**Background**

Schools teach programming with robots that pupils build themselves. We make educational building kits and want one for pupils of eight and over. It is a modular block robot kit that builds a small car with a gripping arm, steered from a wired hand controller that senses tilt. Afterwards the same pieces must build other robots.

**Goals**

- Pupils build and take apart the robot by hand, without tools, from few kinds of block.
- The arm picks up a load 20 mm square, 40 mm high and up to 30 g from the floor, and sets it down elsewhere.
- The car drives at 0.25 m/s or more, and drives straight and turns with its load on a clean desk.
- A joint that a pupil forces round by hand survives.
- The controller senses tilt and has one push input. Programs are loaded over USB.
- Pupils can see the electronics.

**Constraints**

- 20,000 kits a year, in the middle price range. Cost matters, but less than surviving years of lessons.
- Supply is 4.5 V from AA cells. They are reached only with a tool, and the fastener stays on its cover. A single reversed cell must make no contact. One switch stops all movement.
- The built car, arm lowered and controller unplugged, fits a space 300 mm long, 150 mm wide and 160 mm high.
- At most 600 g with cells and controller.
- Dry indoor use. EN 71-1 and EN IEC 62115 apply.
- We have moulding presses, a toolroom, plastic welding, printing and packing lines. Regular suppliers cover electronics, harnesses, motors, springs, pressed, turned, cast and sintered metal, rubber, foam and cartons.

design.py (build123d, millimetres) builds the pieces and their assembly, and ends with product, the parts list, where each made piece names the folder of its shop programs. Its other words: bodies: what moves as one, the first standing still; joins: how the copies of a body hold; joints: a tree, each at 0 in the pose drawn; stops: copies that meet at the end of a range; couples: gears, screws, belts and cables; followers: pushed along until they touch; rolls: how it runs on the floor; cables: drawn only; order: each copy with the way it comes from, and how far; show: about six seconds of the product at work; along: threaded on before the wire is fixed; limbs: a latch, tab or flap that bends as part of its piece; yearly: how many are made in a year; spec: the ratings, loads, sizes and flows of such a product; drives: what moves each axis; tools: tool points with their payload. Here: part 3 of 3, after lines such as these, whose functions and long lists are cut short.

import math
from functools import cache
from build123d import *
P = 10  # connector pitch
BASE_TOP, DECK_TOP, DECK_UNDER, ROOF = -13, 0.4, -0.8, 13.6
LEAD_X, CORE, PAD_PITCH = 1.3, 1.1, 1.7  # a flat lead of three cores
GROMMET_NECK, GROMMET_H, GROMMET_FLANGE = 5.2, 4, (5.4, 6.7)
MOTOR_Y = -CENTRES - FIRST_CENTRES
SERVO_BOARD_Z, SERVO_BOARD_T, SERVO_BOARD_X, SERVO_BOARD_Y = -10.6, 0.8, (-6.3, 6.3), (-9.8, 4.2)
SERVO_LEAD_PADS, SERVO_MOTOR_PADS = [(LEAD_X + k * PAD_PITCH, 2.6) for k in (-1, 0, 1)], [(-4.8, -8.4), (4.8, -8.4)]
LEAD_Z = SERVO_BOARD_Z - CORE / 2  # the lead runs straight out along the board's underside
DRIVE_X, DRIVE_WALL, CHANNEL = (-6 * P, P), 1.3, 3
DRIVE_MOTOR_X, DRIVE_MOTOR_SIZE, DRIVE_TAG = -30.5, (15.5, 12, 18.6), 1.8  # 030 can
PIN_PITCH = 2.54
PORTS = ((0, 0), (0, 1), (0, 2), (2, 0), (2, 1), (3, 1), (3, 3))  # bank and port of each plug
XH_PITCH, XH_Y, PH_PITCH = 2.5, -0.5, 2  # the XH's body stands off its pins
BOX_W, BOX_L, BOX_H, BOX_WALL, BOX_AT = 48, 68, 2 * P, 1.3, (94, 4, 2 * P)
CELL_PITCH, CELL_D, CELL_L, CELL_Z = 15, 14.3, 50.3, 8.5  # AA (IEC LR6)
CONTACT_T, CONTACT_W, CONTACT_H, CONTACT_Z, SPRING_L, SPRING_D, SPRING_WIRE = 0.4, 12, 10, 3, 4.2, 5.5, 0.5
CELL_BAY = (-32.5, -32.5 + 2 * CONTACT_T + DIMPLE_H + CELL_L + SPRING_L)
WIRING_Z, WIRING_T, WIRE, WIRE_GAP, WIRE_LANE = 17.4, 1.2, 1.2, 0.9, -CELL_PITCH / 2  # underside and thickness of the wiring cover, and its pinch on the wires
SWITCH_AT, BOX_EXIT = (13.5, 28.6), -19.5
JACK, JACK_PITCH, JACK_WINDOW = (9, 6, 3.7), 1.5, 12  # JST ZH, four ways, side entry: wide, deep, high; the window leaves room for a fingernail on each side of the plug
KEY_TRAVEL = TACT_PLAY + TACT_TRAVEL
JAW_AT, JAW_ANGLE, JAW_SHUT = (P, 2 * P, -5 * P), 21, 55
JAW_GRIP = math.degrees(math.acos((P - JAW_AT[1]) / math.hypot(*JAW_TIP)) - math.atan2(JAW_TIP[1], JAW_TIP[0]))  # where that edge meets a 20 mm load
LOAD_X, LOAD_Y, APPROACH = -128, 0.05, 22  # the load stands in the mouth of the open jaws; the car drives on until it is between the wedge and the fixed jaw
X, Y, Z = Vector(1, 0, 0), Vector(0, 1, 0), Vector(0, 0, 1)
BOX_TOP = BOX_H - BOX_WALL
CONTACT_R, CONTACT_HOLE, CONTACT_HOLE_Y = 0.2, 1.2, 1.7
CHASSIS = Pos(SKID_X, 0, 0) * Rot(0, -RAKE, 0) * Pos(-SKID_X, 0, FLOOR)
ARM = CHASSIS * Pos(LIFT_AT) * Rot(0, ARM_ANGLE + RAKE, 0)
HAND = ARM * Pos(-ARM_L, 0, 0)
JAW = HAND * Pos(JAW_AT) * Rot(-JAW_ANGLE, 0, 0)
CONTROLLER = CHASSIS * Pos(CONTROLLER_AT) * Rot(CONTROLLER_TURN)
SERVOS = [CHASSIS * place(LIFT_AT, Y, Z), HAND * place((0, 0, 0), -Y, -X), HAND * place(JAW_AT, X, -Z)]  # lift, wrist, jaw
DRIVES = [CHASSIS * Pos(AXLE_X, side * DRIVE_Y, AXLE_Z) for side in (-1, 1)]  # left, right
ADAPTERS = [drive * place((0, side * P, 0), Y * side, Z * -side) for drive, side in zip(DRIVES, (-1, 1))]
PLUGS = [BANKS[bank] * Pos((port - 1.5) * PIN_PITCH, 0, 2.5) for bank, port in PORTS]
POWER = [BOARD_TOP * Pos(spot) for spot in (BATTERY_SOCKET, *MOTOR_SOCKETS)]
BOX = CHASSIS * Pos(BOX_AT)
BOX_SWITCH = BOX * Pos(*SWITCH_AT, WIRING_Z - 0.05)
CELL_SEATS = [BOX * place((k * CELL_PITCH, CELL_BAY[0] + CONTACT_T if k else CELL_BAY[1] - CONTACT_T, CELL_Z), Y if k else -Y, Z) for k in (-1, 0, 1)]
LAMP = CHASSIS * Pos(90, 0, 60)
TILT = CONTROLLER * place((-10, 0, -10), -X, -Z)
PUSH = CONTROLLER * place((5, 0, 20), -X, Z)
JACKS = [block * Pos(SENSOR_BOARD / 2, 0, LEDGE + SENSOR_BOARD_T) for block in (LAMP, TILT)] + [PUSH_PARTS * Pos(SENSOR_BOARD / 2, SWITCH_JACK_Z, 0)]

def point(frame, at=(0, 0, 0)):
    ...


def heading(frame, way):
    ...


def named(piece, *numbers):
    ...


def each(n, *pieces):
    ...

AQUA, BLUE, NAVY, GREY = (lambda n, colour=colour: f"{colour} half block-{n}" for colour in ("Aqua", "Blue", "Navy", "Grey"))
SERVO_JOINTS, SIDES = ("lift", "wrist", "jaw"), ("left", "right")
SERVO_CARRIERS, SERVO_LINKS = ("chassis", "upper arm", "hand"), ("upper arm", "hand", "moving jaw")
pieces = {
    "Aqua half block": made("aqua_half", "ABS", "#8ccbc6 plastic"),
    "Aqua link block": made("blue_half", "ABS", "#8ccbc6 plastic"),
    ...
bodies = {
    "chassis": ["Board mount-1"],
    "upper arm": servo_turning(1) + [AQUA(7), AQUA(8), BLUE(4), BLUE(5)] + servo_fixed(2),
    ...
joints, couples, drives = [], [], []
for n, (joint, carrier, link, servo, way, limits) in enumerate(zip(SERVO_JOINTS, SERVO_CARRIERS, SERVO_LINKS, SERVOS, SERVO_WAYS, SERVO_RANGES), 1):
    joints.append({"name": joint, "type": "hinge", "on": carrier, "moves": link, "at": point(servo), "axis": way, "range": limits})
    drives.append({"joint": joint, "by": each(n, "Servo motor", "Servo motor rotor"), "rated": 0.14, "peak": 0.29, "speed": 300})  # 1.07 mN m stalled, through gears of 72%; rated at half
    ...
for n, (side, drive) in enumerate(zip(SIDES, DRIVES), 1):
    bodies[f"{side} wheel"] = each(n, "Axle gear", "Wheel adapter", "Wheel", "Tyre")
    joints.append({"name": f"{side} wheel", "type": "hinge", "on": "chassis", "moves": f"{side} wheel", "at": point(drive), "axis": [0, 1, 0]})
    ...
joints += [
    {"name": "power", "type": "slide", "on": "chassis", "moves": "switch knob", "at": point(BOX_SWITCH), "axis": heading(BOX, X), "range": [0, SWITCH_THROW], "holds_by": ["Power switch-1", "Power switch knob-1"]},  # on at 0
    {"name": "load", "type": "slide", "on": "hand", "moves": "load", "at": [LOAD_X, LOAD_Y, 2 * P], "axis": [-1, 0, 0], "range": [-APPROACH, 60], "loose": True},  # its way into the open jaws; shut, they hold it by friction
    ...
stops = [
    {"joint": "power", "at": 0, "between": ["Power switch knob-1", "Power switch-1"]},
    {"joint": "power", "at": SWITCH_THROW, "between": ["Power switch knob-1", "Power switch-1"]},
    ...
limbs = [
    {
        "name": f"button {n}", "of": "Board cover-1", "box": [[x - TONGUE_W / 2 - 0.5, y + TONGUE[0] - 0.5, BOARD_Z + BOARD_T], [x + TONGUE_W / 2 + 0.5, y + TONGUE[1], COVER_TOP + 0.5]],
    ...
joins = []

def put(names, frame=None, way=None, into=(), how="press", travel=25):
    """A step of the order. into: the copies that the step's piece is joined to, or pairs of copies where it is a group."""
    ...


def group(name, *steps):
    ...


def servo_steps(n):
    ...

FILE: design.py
def drive_steps(n):
    side, adapter = SIDES[n - 1], ADAPTERS[n - 1]
    one = lambda piece: f"{piece}-{n}"
    return [
        group(f"{side} motor", put(each(n, "Drive motor", "Drive motor rotor")), put(one("Noise capacitor"), CHASSIS, -X, [one("Drive motor")], "solder")),
        group(f"{side} crown", put(one("Crown gear")), put(one("Drive pin"), CHASSIS, -Y)),
        group(f"{side} spur", put(one("Spur gear")), put(f"Drive pin-{n + 2}", CHASSIS, -Y)),
        group(f"{side} train", put(one("Axle gear")), put(f"@{side} spur", CHASSIS, -X), put(f"@{side} crown", CHASSIS, -X), put(f"@{side} motor", CHASSIS, Y)),
        group(
            f"{side} drive",
            put(one("Drive bottom")),
            put(f"@{side} train", CHASSIS, Z),
            put(one("Drive top"), CHASSIS, Z),
            put(named("Drive screw", *range(3 * n - 2, 3 * n + 1)), CHASSIS, -Z),
            put(one("Wheel adapter"), adapter, Z, [one("Axle gear")]),
            put(one("Wheel"), adapter, Z, [one("Wheel adapter")]),
            put(one("Tyre"), adapter, Z),
        ),
    ]


def yoke(name, frame, way, first, bars, last):
    """Two blue blocks bridge two aqua ones."""
    return group(name, put(first), put(bars[0], frame, way, [first]), put(bars[1], frame, way, [bars[0]]), put(last, frame, way, [bars[1]]))


def sensor_steps(name, frame, n, parts=()):
    board = f"{name} board-1"
    return [
        group(f"{name} print", put(board), put(f"Sensor socket-{n}", frame, Z, [board], "solder"), *[put(part, frame, Z, [board], "solder") for part in parts]),
        group(f"{name} block", put(f"{name} cup-1"), put(f"@{name} print", frame, Z), put(f"{name} lid-1", frame, Z, [f"{name} cup-1"], "weld"), put(f"Sensor plug-{n}", frame, X, [f"Sensor socket-{n}"])),
    ]


MOUNT, SPRUNG_CONTACTS, LID_TILT = "Board mount-1", ("End contact-1", "Link contact-2", "Link contact-1"), 5
order = [
    *servo_steps(1), *servo_steps(2), *servo_steps(3), *drive_steps(1), *drive_steps(2), *sensor_steps("Lamp", LAMP, 1, ["LED-1"]), *sensor_steps("Tilt", TILT, 2),
    group("switch print", put("Switch board-1"), put("Sensor socket-3", PUSH, -Y, ["Switch board-1"], "solder"), put(["Tact switch-1", "Tact switch stem-1"], PUSH, -Y, ["Switch board-1"], "solder")),
    group(
        "switch block",
        put("Switch cup-1"), put("@switch print", PUSH, Z, travel=35), put("Switch lid-1", PUSH, Z, ["Switch cup-1"], "weld"),
        put("Switch key-1", PUSH, Z, ["Switch lid-1"], "snap"), put("Sensor plug-3", PUSH, X, ["Sensor socket-3"]),
    ),
    group(
        "controller",
        put(AQUA(20)), put(AQUA(19), CONTROLLER, -X, [AQUA(20)]), put(AQUA(21), CONTROLLER, -Z, [AQUA(20)]), put("Clear wedge-1", CONTROLLER, Z, [AQUA(20)]),
        put("Clear cube-1", CONTROLLER, -X, [AQUA(21)], travel=40), put("@Tilt block", CONTROLLER, -X, [("Tilt cup-1", "Clear cube-1")]),
        put("@switch block", CONTROLLER, -X, [("Switch cup-1", "Clear wedge-1")], travel=40),
    ),
    group("main print", put("Main board-1"), *[put(part, CHASSIS, Z, ["Main board-1"], "solder") for part in named("Pin header", 1, 2, 3, 4) + named("Power socket", 1, 2) + ["Battery socket-1", "USB socket-1"]]),
    *[group(f"contact {n}", put(plate), put(f"Cell spring-{n}", CELL_SEATS[n - 1], Z, [plate], "solder")) for n, plate in enumerate(SPRUNG_CONTACTS, 1)],
    group(
        "plus feed",
        put("End contact-2"), put("Battery fuse-1", BOX, Y, ["End contact-2"], "solder"),
        put(each(1, "Power switch", "Power switch knob"), BOX, Z, ["Battery fuse-1"], "solder"),
    ),
    group(
        "battery",
        put("Battery box-1"),
        put("Lid insert-1", BOX, Z, ["Battery box-1"]),
        *[put(f"@contact {n}", BOX, Z, [(plate, "Battery box-1")]) for n, plate in enumerate(SPRUNG_CONTACTS, 1)],
        put("@plus feed", BOX, Z, [("End contact-2", "Battery box-1")]), put("Wiring cover-1", BOX, Z, ["Battery box-1"], "weld"),
        put(named("AA cell", 1, 2, 3), BOX, Z),
        {"put": ["Battery lid-1"], "turn": {"at": point(BOX, (0, -BOX_L / 2, BOX_TOP)), "axis": heading(BOX, X), "angle": LID_TILT}, "path": [heading(BOX * Rot(LID_TILT, 0, 0), Y * 1.5), heading(BOX, Z * 25)]},
        put("Lid screw-1", BOX, Z),
    ),
    group(
        "nose",
        put(AQUA(2)), put(AQUA(1), CHASSIS, -Y, [AQUA(2)]), put(AQUA(3), CHASSIS, -X, [AQUA(2)]),
        put("White cube-1", CHASSIS, -Z, [AQUA(3)]), put("Skid wedge-1", CHASSIS, -Z, ["White cube-1"]),
    ),
    group(
        "bridge",
        put(GREY(2)), put(BLUE(1), CHASSIS, Y, [GREY(2)]), put(BLUE(2), CHASSIS, Y, [BLUE(1)]), put(BLUE(3), CHASSIS, Y, [BLUE(2)]), put(GREY(3), CHASSIS, Y, [BLUE(3)]),
        put(AQUA(5), CHASSIS, -Z, [GREY(2)]),
        put(AQUA(6), CHASSIS, -X, [BLUE(2)]), put("Cab wedge-1", CHASSIS, Z, [AQUA(6)]), put("@Lamp block", CHASSIS, Z, [("Lamp cup-1", BLUE(2))], travel=35),
    ),
    group("shoulder", put("@lift servo"), put(GREY(1), CHASSIS, X, ["Servo body-1"])),
    yoke("arm yoke", ARM, Y, AQUA(7), (BLUE(4), BLUE(5)), AQUA(8)),
    yoke("hand yoke", HAND, Y, AQUA(9), (BLUE(6), BLUE(7)), AQUA(10)),
    yoke("jaw yoke", JAW, X, AQUA(16), (BLUE(10), BLUE(11)), AQUA(17)),
    group("rear finger", put(NAVY(9)), put(AQUA(13), HAND, -X, [NAVY(9)]), put(AQUA(14), HAND, -X, [NAVY(9)]), put(AQUA(15), HAND, -Z, [NAVY(9)])),
    group(
        "fixed jaw",
        put(BLUE(8)), put(BLUE(9), HAND, -Z, [BLUE(8)]), put(AQUA(11), HAND, -Z, [BLUE(9)]), put(AQUA(12), HAND, X, [AQUA(11)]), put("@rear finger", HAND, X, [(AQUA(13), BLUE(8))]),
    ),
    group(
        "gripper",
        put("@hand yoke"), put("@fixed jaw", HAND, -Z, [(BLUE(8), BLUE(6))]),
        put("@jaw servo", HAND, -Z, [("Servo body-3", BLUE(7))], travel=70),
        put("@jaw yoke", JAW, Y, [(AQUA(16), "Idler block-3"), (AQUA(17), "Driven block-3")]), put(AQUA(18), JAW, -Z, [AQUA(16)]), put("Jaw wedge-1", JAW, -Z, [BLUE(10)]),
    ),
    group("load", put("Load cube-1"), put("Load cube-2", Location(), Z, ["Load cube-1"])),
    put(MOUNT),
    *[put(f"Ballast plate-{n}", CHASSIS, Z, [f"Ballast plate-{n - 1}" if (n - 1) % 3 else MOUNT], "glue") for n in range(1, 7)],
    put("@main print", CHASSIS, Z), put(named("Board screw", 1, 2, 3, 4), CHASSIS, Z), put("Board cover-1", CHASSIS, Z, [MOUNT], "snap"),
    put("@nose", CHASSIS, -X, [(AQUA(2), MOUNT)]), put(AQUA(4), CHASSIS, -X, [MOUNT], travel=45),
    put(NAVY(1), CHASSIS, -Z, [MOUNT, AQUA(1)], travel=45), put(NAVY(2), CHASSIS, -Z, [MOUNT, AQUA(4)], travel=45),
    *[put(NAVY(n), CHASSIS, -Z, [MOUNT]) for n in (3, 4, 5, 6)],
    put("@left drive", CHASSIS, -Z, [("Drive top-1", NAVY(3)), ("Drive top-1", NAVY(4))]), put("@right drive", CHASSIS, -Z, [("Drive top-2", NAVY(5)), ("Drive top-2", NAVY(6))]),
    put(NAVY(7), CHASSIS, -Y, [MOUNT]), put(NAVY(8), CHASSIS, Y, [MOUNT]),
    put("@battery", CHASSIS, Z, [("Battery box-1", MOUNT)]),
    put("Aqua link block-1", CHASSIS, Z, [NAVY(7)], travel=35), put("Aqua link block-2", CHASSIS, Z, [NAVY(8)], travel=35),
    put("@bridge", CHASSIS, Z, [(GREY(2), "Aqua link block-1"), (GREY(3), "Aqua link block-2")], travel=35),
    put("@shoulder", CHASSIS, Z, [("Servo body-1", AQUA(3)), ("Servo cover-1", AQUA(3)), (GREY(1), AQUA(2))]),
    put("@arm yoke", ARM, -X, [(AQUA(7), "Idler block-1"), (AQUA(8), "Driven block-1")]),
    put("@wrist servo", ARM, -X, [("Servo body-2", BLUE(5)), ("Servo cover-2", BLUE(4))]),
    put("@gripper", HAND, -Z, [(AQUA(9), "Driven block-2"), (AQUA(10), "Idler block-2")]),
    *[put(f"Lead plug-{n}", CHASSIS, Z, [f"Pin header-{bank + 1}"]) for n, (bank, _) in enumerate(PORTS, 1)],
    *[put(f"Power plug-{n}", CHASSIS, Z, [f"Power socket-{n}"]) for n in (1, 2)], put("Battery plug-1", CHASSIS, Z, ["Battery socket-1"]),
    put("@controller", CHASSIS, Z), put("@load", Location(), -X, travel=60),
]


RED_WIRE, BLACK_WIRE, GREY_WIRE = "#c0222a plastic", "#141414 plastic", "#77777a plastic"


def cable(d, finish, *stations):
    """Stations are (body, frame, point) or (body, frame, point, way); without a way the cable heads from the station before to the next."""
    spots = [Vector(point(frame, at)) for _, frame, at, *_ in stations]
    through = []
    for k, (body, frame, _, *way) in enumerate(stations):
        between = sum(((b - a).normalized() for a, b in zip(spots[max(k - 1, 0):k + 1], spots[max(k - 1, 0) + 1:k + 2])), Vector())
        through.append([body, list(spots[k]), heading(frame, way[0]) if way else [round(v, 4) for v in between.normalized()]])
    return {"d": d, "finish": finish, "through": through}


def free(*spots):
    return [("chassis", CHASSIS, spot) for spot in spots]


def ribbon(signal_side, pitches, plug, *stations, signal=BLACK_WIRE):
    """A flat lead as its three cores: signal, plus, ground. It starts at these pitches, and twists on its way so as to fan into its plug."""
    through = cable(CORE, BLACK_WIRE, *stations, *into_plug(plug))["through"]
    ways, sides, last = [Vector(way) for *_, way in through], [Vector(signal_side)], len(through) - 2
    for before, way in zip(ways, ways[1:]):
        bend = before.cross(way)
        sides.append(sides[-1].rotate(Axis((0, 0, 0), bend), before.get_angle(way)) if bend.length > 0.001 else sides[-1])
    twist, held = sides[-1].get_signed_angle(Vector(heading(PLUGS[plug], Y)), ways[-1]), len(pitches) - 1
    sides = [side.rotate(Axis((0, 0, 0), way), twist * min(max((k - held) / (last - held), 0), 1)) for k, (side, way) in enumerate(zip(sides, ways))]
    pitches = [*pitches, *[CORE] * (last - len(pitches)), PIN_PITCH, PIN_PITCH]
    return [
        {"d": CORE, "finish": signal if core > 0 else BLACK_WIRE, "through": [[body, [round(v, 3) for v in Vector(at) + side * pitch * core], way] for (body, at, way), side, pitch in zip(through, sides, pitches)]}
        for core in (1, 0, -1)
    ]


def servo_lead(n, plug, *stations):
    carrier, servo = SERVO_CARRIERS[n], SERVOS[n]
    grommet = [(carrier, servo, (LEAD_X, y, LEAD_Z), Y) for y in (GROMMET_FLANGE[0], P + 2)]
    return ribbon(heading(servo, -X), (PAD_PITCH, CORE, CORE), plug, (carrier, servo, (*SERVO_LEAD_PADS[1], LEAD_Z), Y), *grommet, *stations)


def sensor_lead(n, plug, *stations):
    return ribbon(heading(JACKS[n], -Y), (JACK_PITCH, JACK_PITCH), plug, *out_of_jack(n, 1), *stations, signal=GREY_WIRE)


def into_plug(n, y=0):
    return [("chassis", PLUGS[n], (0, y, z), -Z) for z in (14.5, 11.2)]


def into_power(n, pole):
    pitch, heights = (PH_PITCH, (9, 5.2)) if n else (XH_PITCH, (10.5, 7))
    return [("chassis", POWER[n], (pole * pitch / 2, 0, z), -Z) for z in heights]


def in_box(*stations):
    return [("chassis", BOX, *station) for station in stations]


def out_of_box(side):
    return in_box(*[((BOX_EXIT + side * (WIRE + 0.1) / 2, y, WIRING_Z - WIRE_GAP / 2), Y) for y in (29.3, BOX_L / 2 + 0.5)])


def out_of_jack(n, pin):
    return [("controller" if n else "chassis", JACKS[n], (x, (pin - 1.5) * JACK_PITCH, JACK[2] / 2), X) for x in (0.4, 3)]


def past_battery(lane):
    """Across the battery's lid, forward through the gap beside the right tower, and back along the battery's front."""
    stations = (
        ((112 + lane, 0, 41), Y), ((112 + lane, 37, 41), Y), ((112 + lane, 43, 37 - lane), -Z), ((104, 39, 33 - lane), -X),
        ((76, 39, 33 - lane), -X), ((67.5, 29, 36 - lane), -Y), ((67.5, -3, 38 - lane), -Y), ((56, -18, 41 - lane),),
    )
    return [("chassis", CHASSIS, *station) for station in stations]


def motor_pair(n, pole, *spots):
    return cable(
        1.3, RED_WIRE if pole > 0 else BLACK_WIRE,
        ("chassis", DRIVES[n], (DRIVE_MOTOR_X - DRIVE_MOTOR_SIZE[2] - 0.8, 0, pole * 0.95), -X), ("chassis", DRIVES[n], (DRIVE_X[0] + CHANNEL + 1.5, pole * 0.7, 0), -X),
        ("chassis", DRIVES[n], (DRIVE_X[0] + CHANNEL - 0.5, pole * 0.7, 0), -X), *free(*spots), *into_power(n + 1, -pole),
    )

# Rails: the three cells give 4.5 V (about 1 A in use; all five motors stalled ask 2.9 A through fuse, leads and bridges, of which the cells' own resistance allows 2.3 A) through a 2 A resettable fuse beside the plus contact, the 3 A slide switch,
# which is the only stop and cuts all drives, a 3 A XH plug and a MOSFET that blocks a reversed supply.
# 4.5 V feeds the three servos (0.6 A each stalled; black leads to ports D9 to D11). Each has its own board with a DRV8837 bridge, its potentiometer and a shunt:
# after a second above 0.35 A it holds the current there, a fifth over the rated torque, so that a grip warms the motor by only 0.9 W.
# Each servo takes its 3.3 V pulse through a resistor, so that the signal wire cannot feed it while the switch is off.
# 4.5 V also feeds the DRV8833 bridge (1.5 A a side) for the two wheel motors (0.8 A each stalled; red and black pairs on 2 A PH plugs; braked by shorting).
# 3.3 V from the regulator (0.1 A) feeds the controller chip, the push switch (A3), the lamp (A1) and the accelerometer (A4, A5). USB 5 V feeds the logic only.
cables = [
    *servo_lead(0, 2, *free((-26, -13, 52), (-14, -16, 60), (6, -20, 68), (21, -24, 68), (28, -26, 57), (21, -26, 41))),
    *servo_lead(1, 1, ("upper arm", HAND, (-19, 12, 8), Z), ("upper arm", HAND, (-10, 11, 19)), *free((-58, 2, 86), (-32, -8, 97), (-9, -16, 89), (8, -23, 66), (14.5, -26, 44))),
    *servo_lead(
        2, 0, ("hand", HAND, (-1.2, 25.5, -67.5), Y), ("hand", HAND, (-1.2, 32.5, -61.5), Z), ("hand", HAND, (-1.2, 33, -47)), ("hand", HAND, (0, 35, -35)),
        ("hand", HAND, (6, 40, -20)), ("upper arm", HAND, (12, 58, 0)), ("upper arm", ARM, (-20, 54, 4)),  # a slack loop beside the wrist lets the arm stretch out
        *free((-30, 35, 50), (-15, 17, 46), (-8, -4, 37), (0, -18, 37)), ("chassis", CHASSIS, (6, -23.5, 40)),
    ),
    motor_pair(0, 1, (22, -22, -20.5), (0, 7, -21), (-20, 25, -20), (-34, 42, -12), (-46, 50, 10), (-41, 51, 33), (-26, 50, 45), (-6, 48, 48), (14, 43, 42), (24, 34, 34)),
    motor_pair(0, -1, (22, -24, -22), (13, -10, -24.5), (0, 7, -26), (-21, 25, -22), (-37, 44, -15), (-49, 53, 9), (-44, 54, 31), (-24, 53, 42), (-4, 50, 45), (16, 44, 41), (26.5, 34, 34)),
    motor_pair(1, 1, (20, 31, -24), (4, 36, -33), (-24, 45, -37), (-44, 52, -26), (-55, 57, 0), (-45, 58, 30), (-20, 55, 45), (0, 52, 50), (22, 45, 46), (35, 34, 35)),
    motor_pair(1, -1, (20, 28, -25), (4, 33, -36), (-11, 40, -38.5), (-30, 49, -33), (-51, 59, -5), (-42, 61, 31), (-20, 58, 48), (2, 54, 53), (24, 46, 47), (37.5, 34, 35)),
    cable(
        WIRE, RED_WIRE, ("chassis", BOX_SWITCH, (0, -1, -9), -X), *in_box(((7, 27.6, 7.6), -X), ((0, 25.35, 8.5), -X), ((-13, 25.4, 13),)), *out_of_box(1),
        *free((69, 45, 42), (60, 45, 52), (51, 42, 58), (43, 37, 50), (45, 34, 39), (56, 28, 36), (57, 14, 33), (57, -8, 36), (54, -24, 40), (51, -30, 35)), *into_power(0, -1),
    ),
    cable(
        WIRE, BLACK_WIRE, *in_box(((-CELL_PITCH, CELL_BAY[0] + 1, CONTACT_Z + CONTACT_HOLE_Y), Vector(5, 1, -2).normalized()), *[((WIRE_LANE, y, BOX_WALL + WIRE / 2 + 0.05), Y) for y in (-23, 24)]),
        *in_box(((-10.5, 28.5, 5),), ((-17, 26.3, 10),), ((-20.4, 25.5, 13.5),)), *out_of_box(-1),
        *free((70, 47, 43), (63, 48, 54), (57, 44, 61), (56, 36, 50), (61, 24, 40), (62, 0, 38), (57, -22, 41), (53.5, -30, 36)), *into_power(0, 1),
    ),
    *sensor_lead(0, 5, *free((122, 0, 63), (131, 2, 54), (126, 9, 46), (116, 32, 45), (108, 49, 42), (98, 55, 41), (81, 55, 41), (62, 41, 45), (52, 28, 43))),
    *sensor_lead(2, 6, *free((226, 2, 168), (213, 0, 146), (192, 1, 118), (171, -5, 86), (158, -8, 64), (135, -2, 50), (121, 26, 44), (111, 49, 37), (99, 56, 35), (81, 56, 35), (65, 49, 39), (54, 36, 45))),
    *[
        cable(CORE, finish, *out_of_jack(1, way), *free(*spots), *past_battery(way * 1.3), *into_plug(*pin))
        for way, (finish, pin, spots) in enumerate((
            (GREY_WIRE, (4, PIN_PITCH), ((222, 50, 146), (196, 42, 138), (170, 24, 128), (142, 4, 111), (136, -9, 85), (133, -15, 62), (119, -14, 48))),
            (BLACK_WIRE, (4, 0), ((214, 50, 134), (216, 32, 118), (196, 12, 110), (170, -2, 99), (143, -9, 78), (134, -17, 59), (120, -15, 47))),
            (BLACK_WIRE, (3, -PIN_PITCH), ((220, 52, 132), (222, 32, 115), (202, 12, 108), (176, -2, 97), (148, -10, 76), (135, -19, 57), (121, -16, 46))),
            (GREY_WIRE, (3, PIN_PITCH), ((226, 54, 130), (236, 32, 116), (228, 12, 110), (204, 0, 99), (167, -8, 82), (145, -17, 59), (123, -17, 45))),
        ))
    ],
    *[
        cable(0.6, finish, (carrier, servo, (x, y, SERVO_BOARD_Z - 0.1), -Z), (carrier, servo, (x * 0.85, y - 2, BASE_TOP + 0.45), -Y), (carrier, servo, (math.copysign(3, x), MOTOR_Y + 0.4, BASE_TOP - 0.3), -Y))
        for carrier, servo in zip(SERVO_CARRIERS, SERVOS) for finish, (x, y) in zip((RED_WIRE, BLACK_WIRE), SERVO_MOTOR_PADS)
    ],
]

product = {
    "name": "Block robot: arm car with tilt controller",
    "yearly": 20000,
    "pieces": pieces,
    "bodies": bodies,
    "joins": joins,
    "joints": joints,
    "stops": stops,
    "limbs": limbs,
    "couples": couples,
    "followers": [{"joint": "tact stem", "between": ["Tact switch stem-1", "Switch key-1"], "toward": -1}],
    "drives": drives,
    "tools": [{"on": AQUA(11), "at": point(HAND, (P, 0, -85)), "payload_kg": 0.03}],
    "rolls": {"along": [-1, 0, 0], "wheels": [["left wheel", "Tyre-1"], ["right wheel", "Tyre-2"]]},
    "cables": cables,
    "order": order,
    "show": [
        {"move": {"roll": APPROACH, "load": -APPROACH}, "seconds": 0.6},
        {"move": {"key": KEY_TRAVEL}, "seconds": 0.2},
        {"light": True, "move": {"jaw": JAW_ANGLE - JAW_GRIP}, "seconds": 0.6},
        {"move": {"lift": 80, "wrist": 30, "key": 0}, "seconds": 1},  # it carries with the arm raised, which puts weight on the wheels
        {"move": {"roll": 140}, "seconds": 1.1},
        {"move": {"lift": 30, "wrist": 95}, "seconds": 0.9},
        {"move": {"lift": 0, "wrist": 0}, "seconds": 1},
        {"move": {"jaw": JAW_ANGLE}, "seconds": 0.5},
        {"move": {"roll": 140 - APPROACH, "load": 0}, "seconds": 0.5},
    ],
    "spec": {"grams": 559, "volts": 4.5},
}
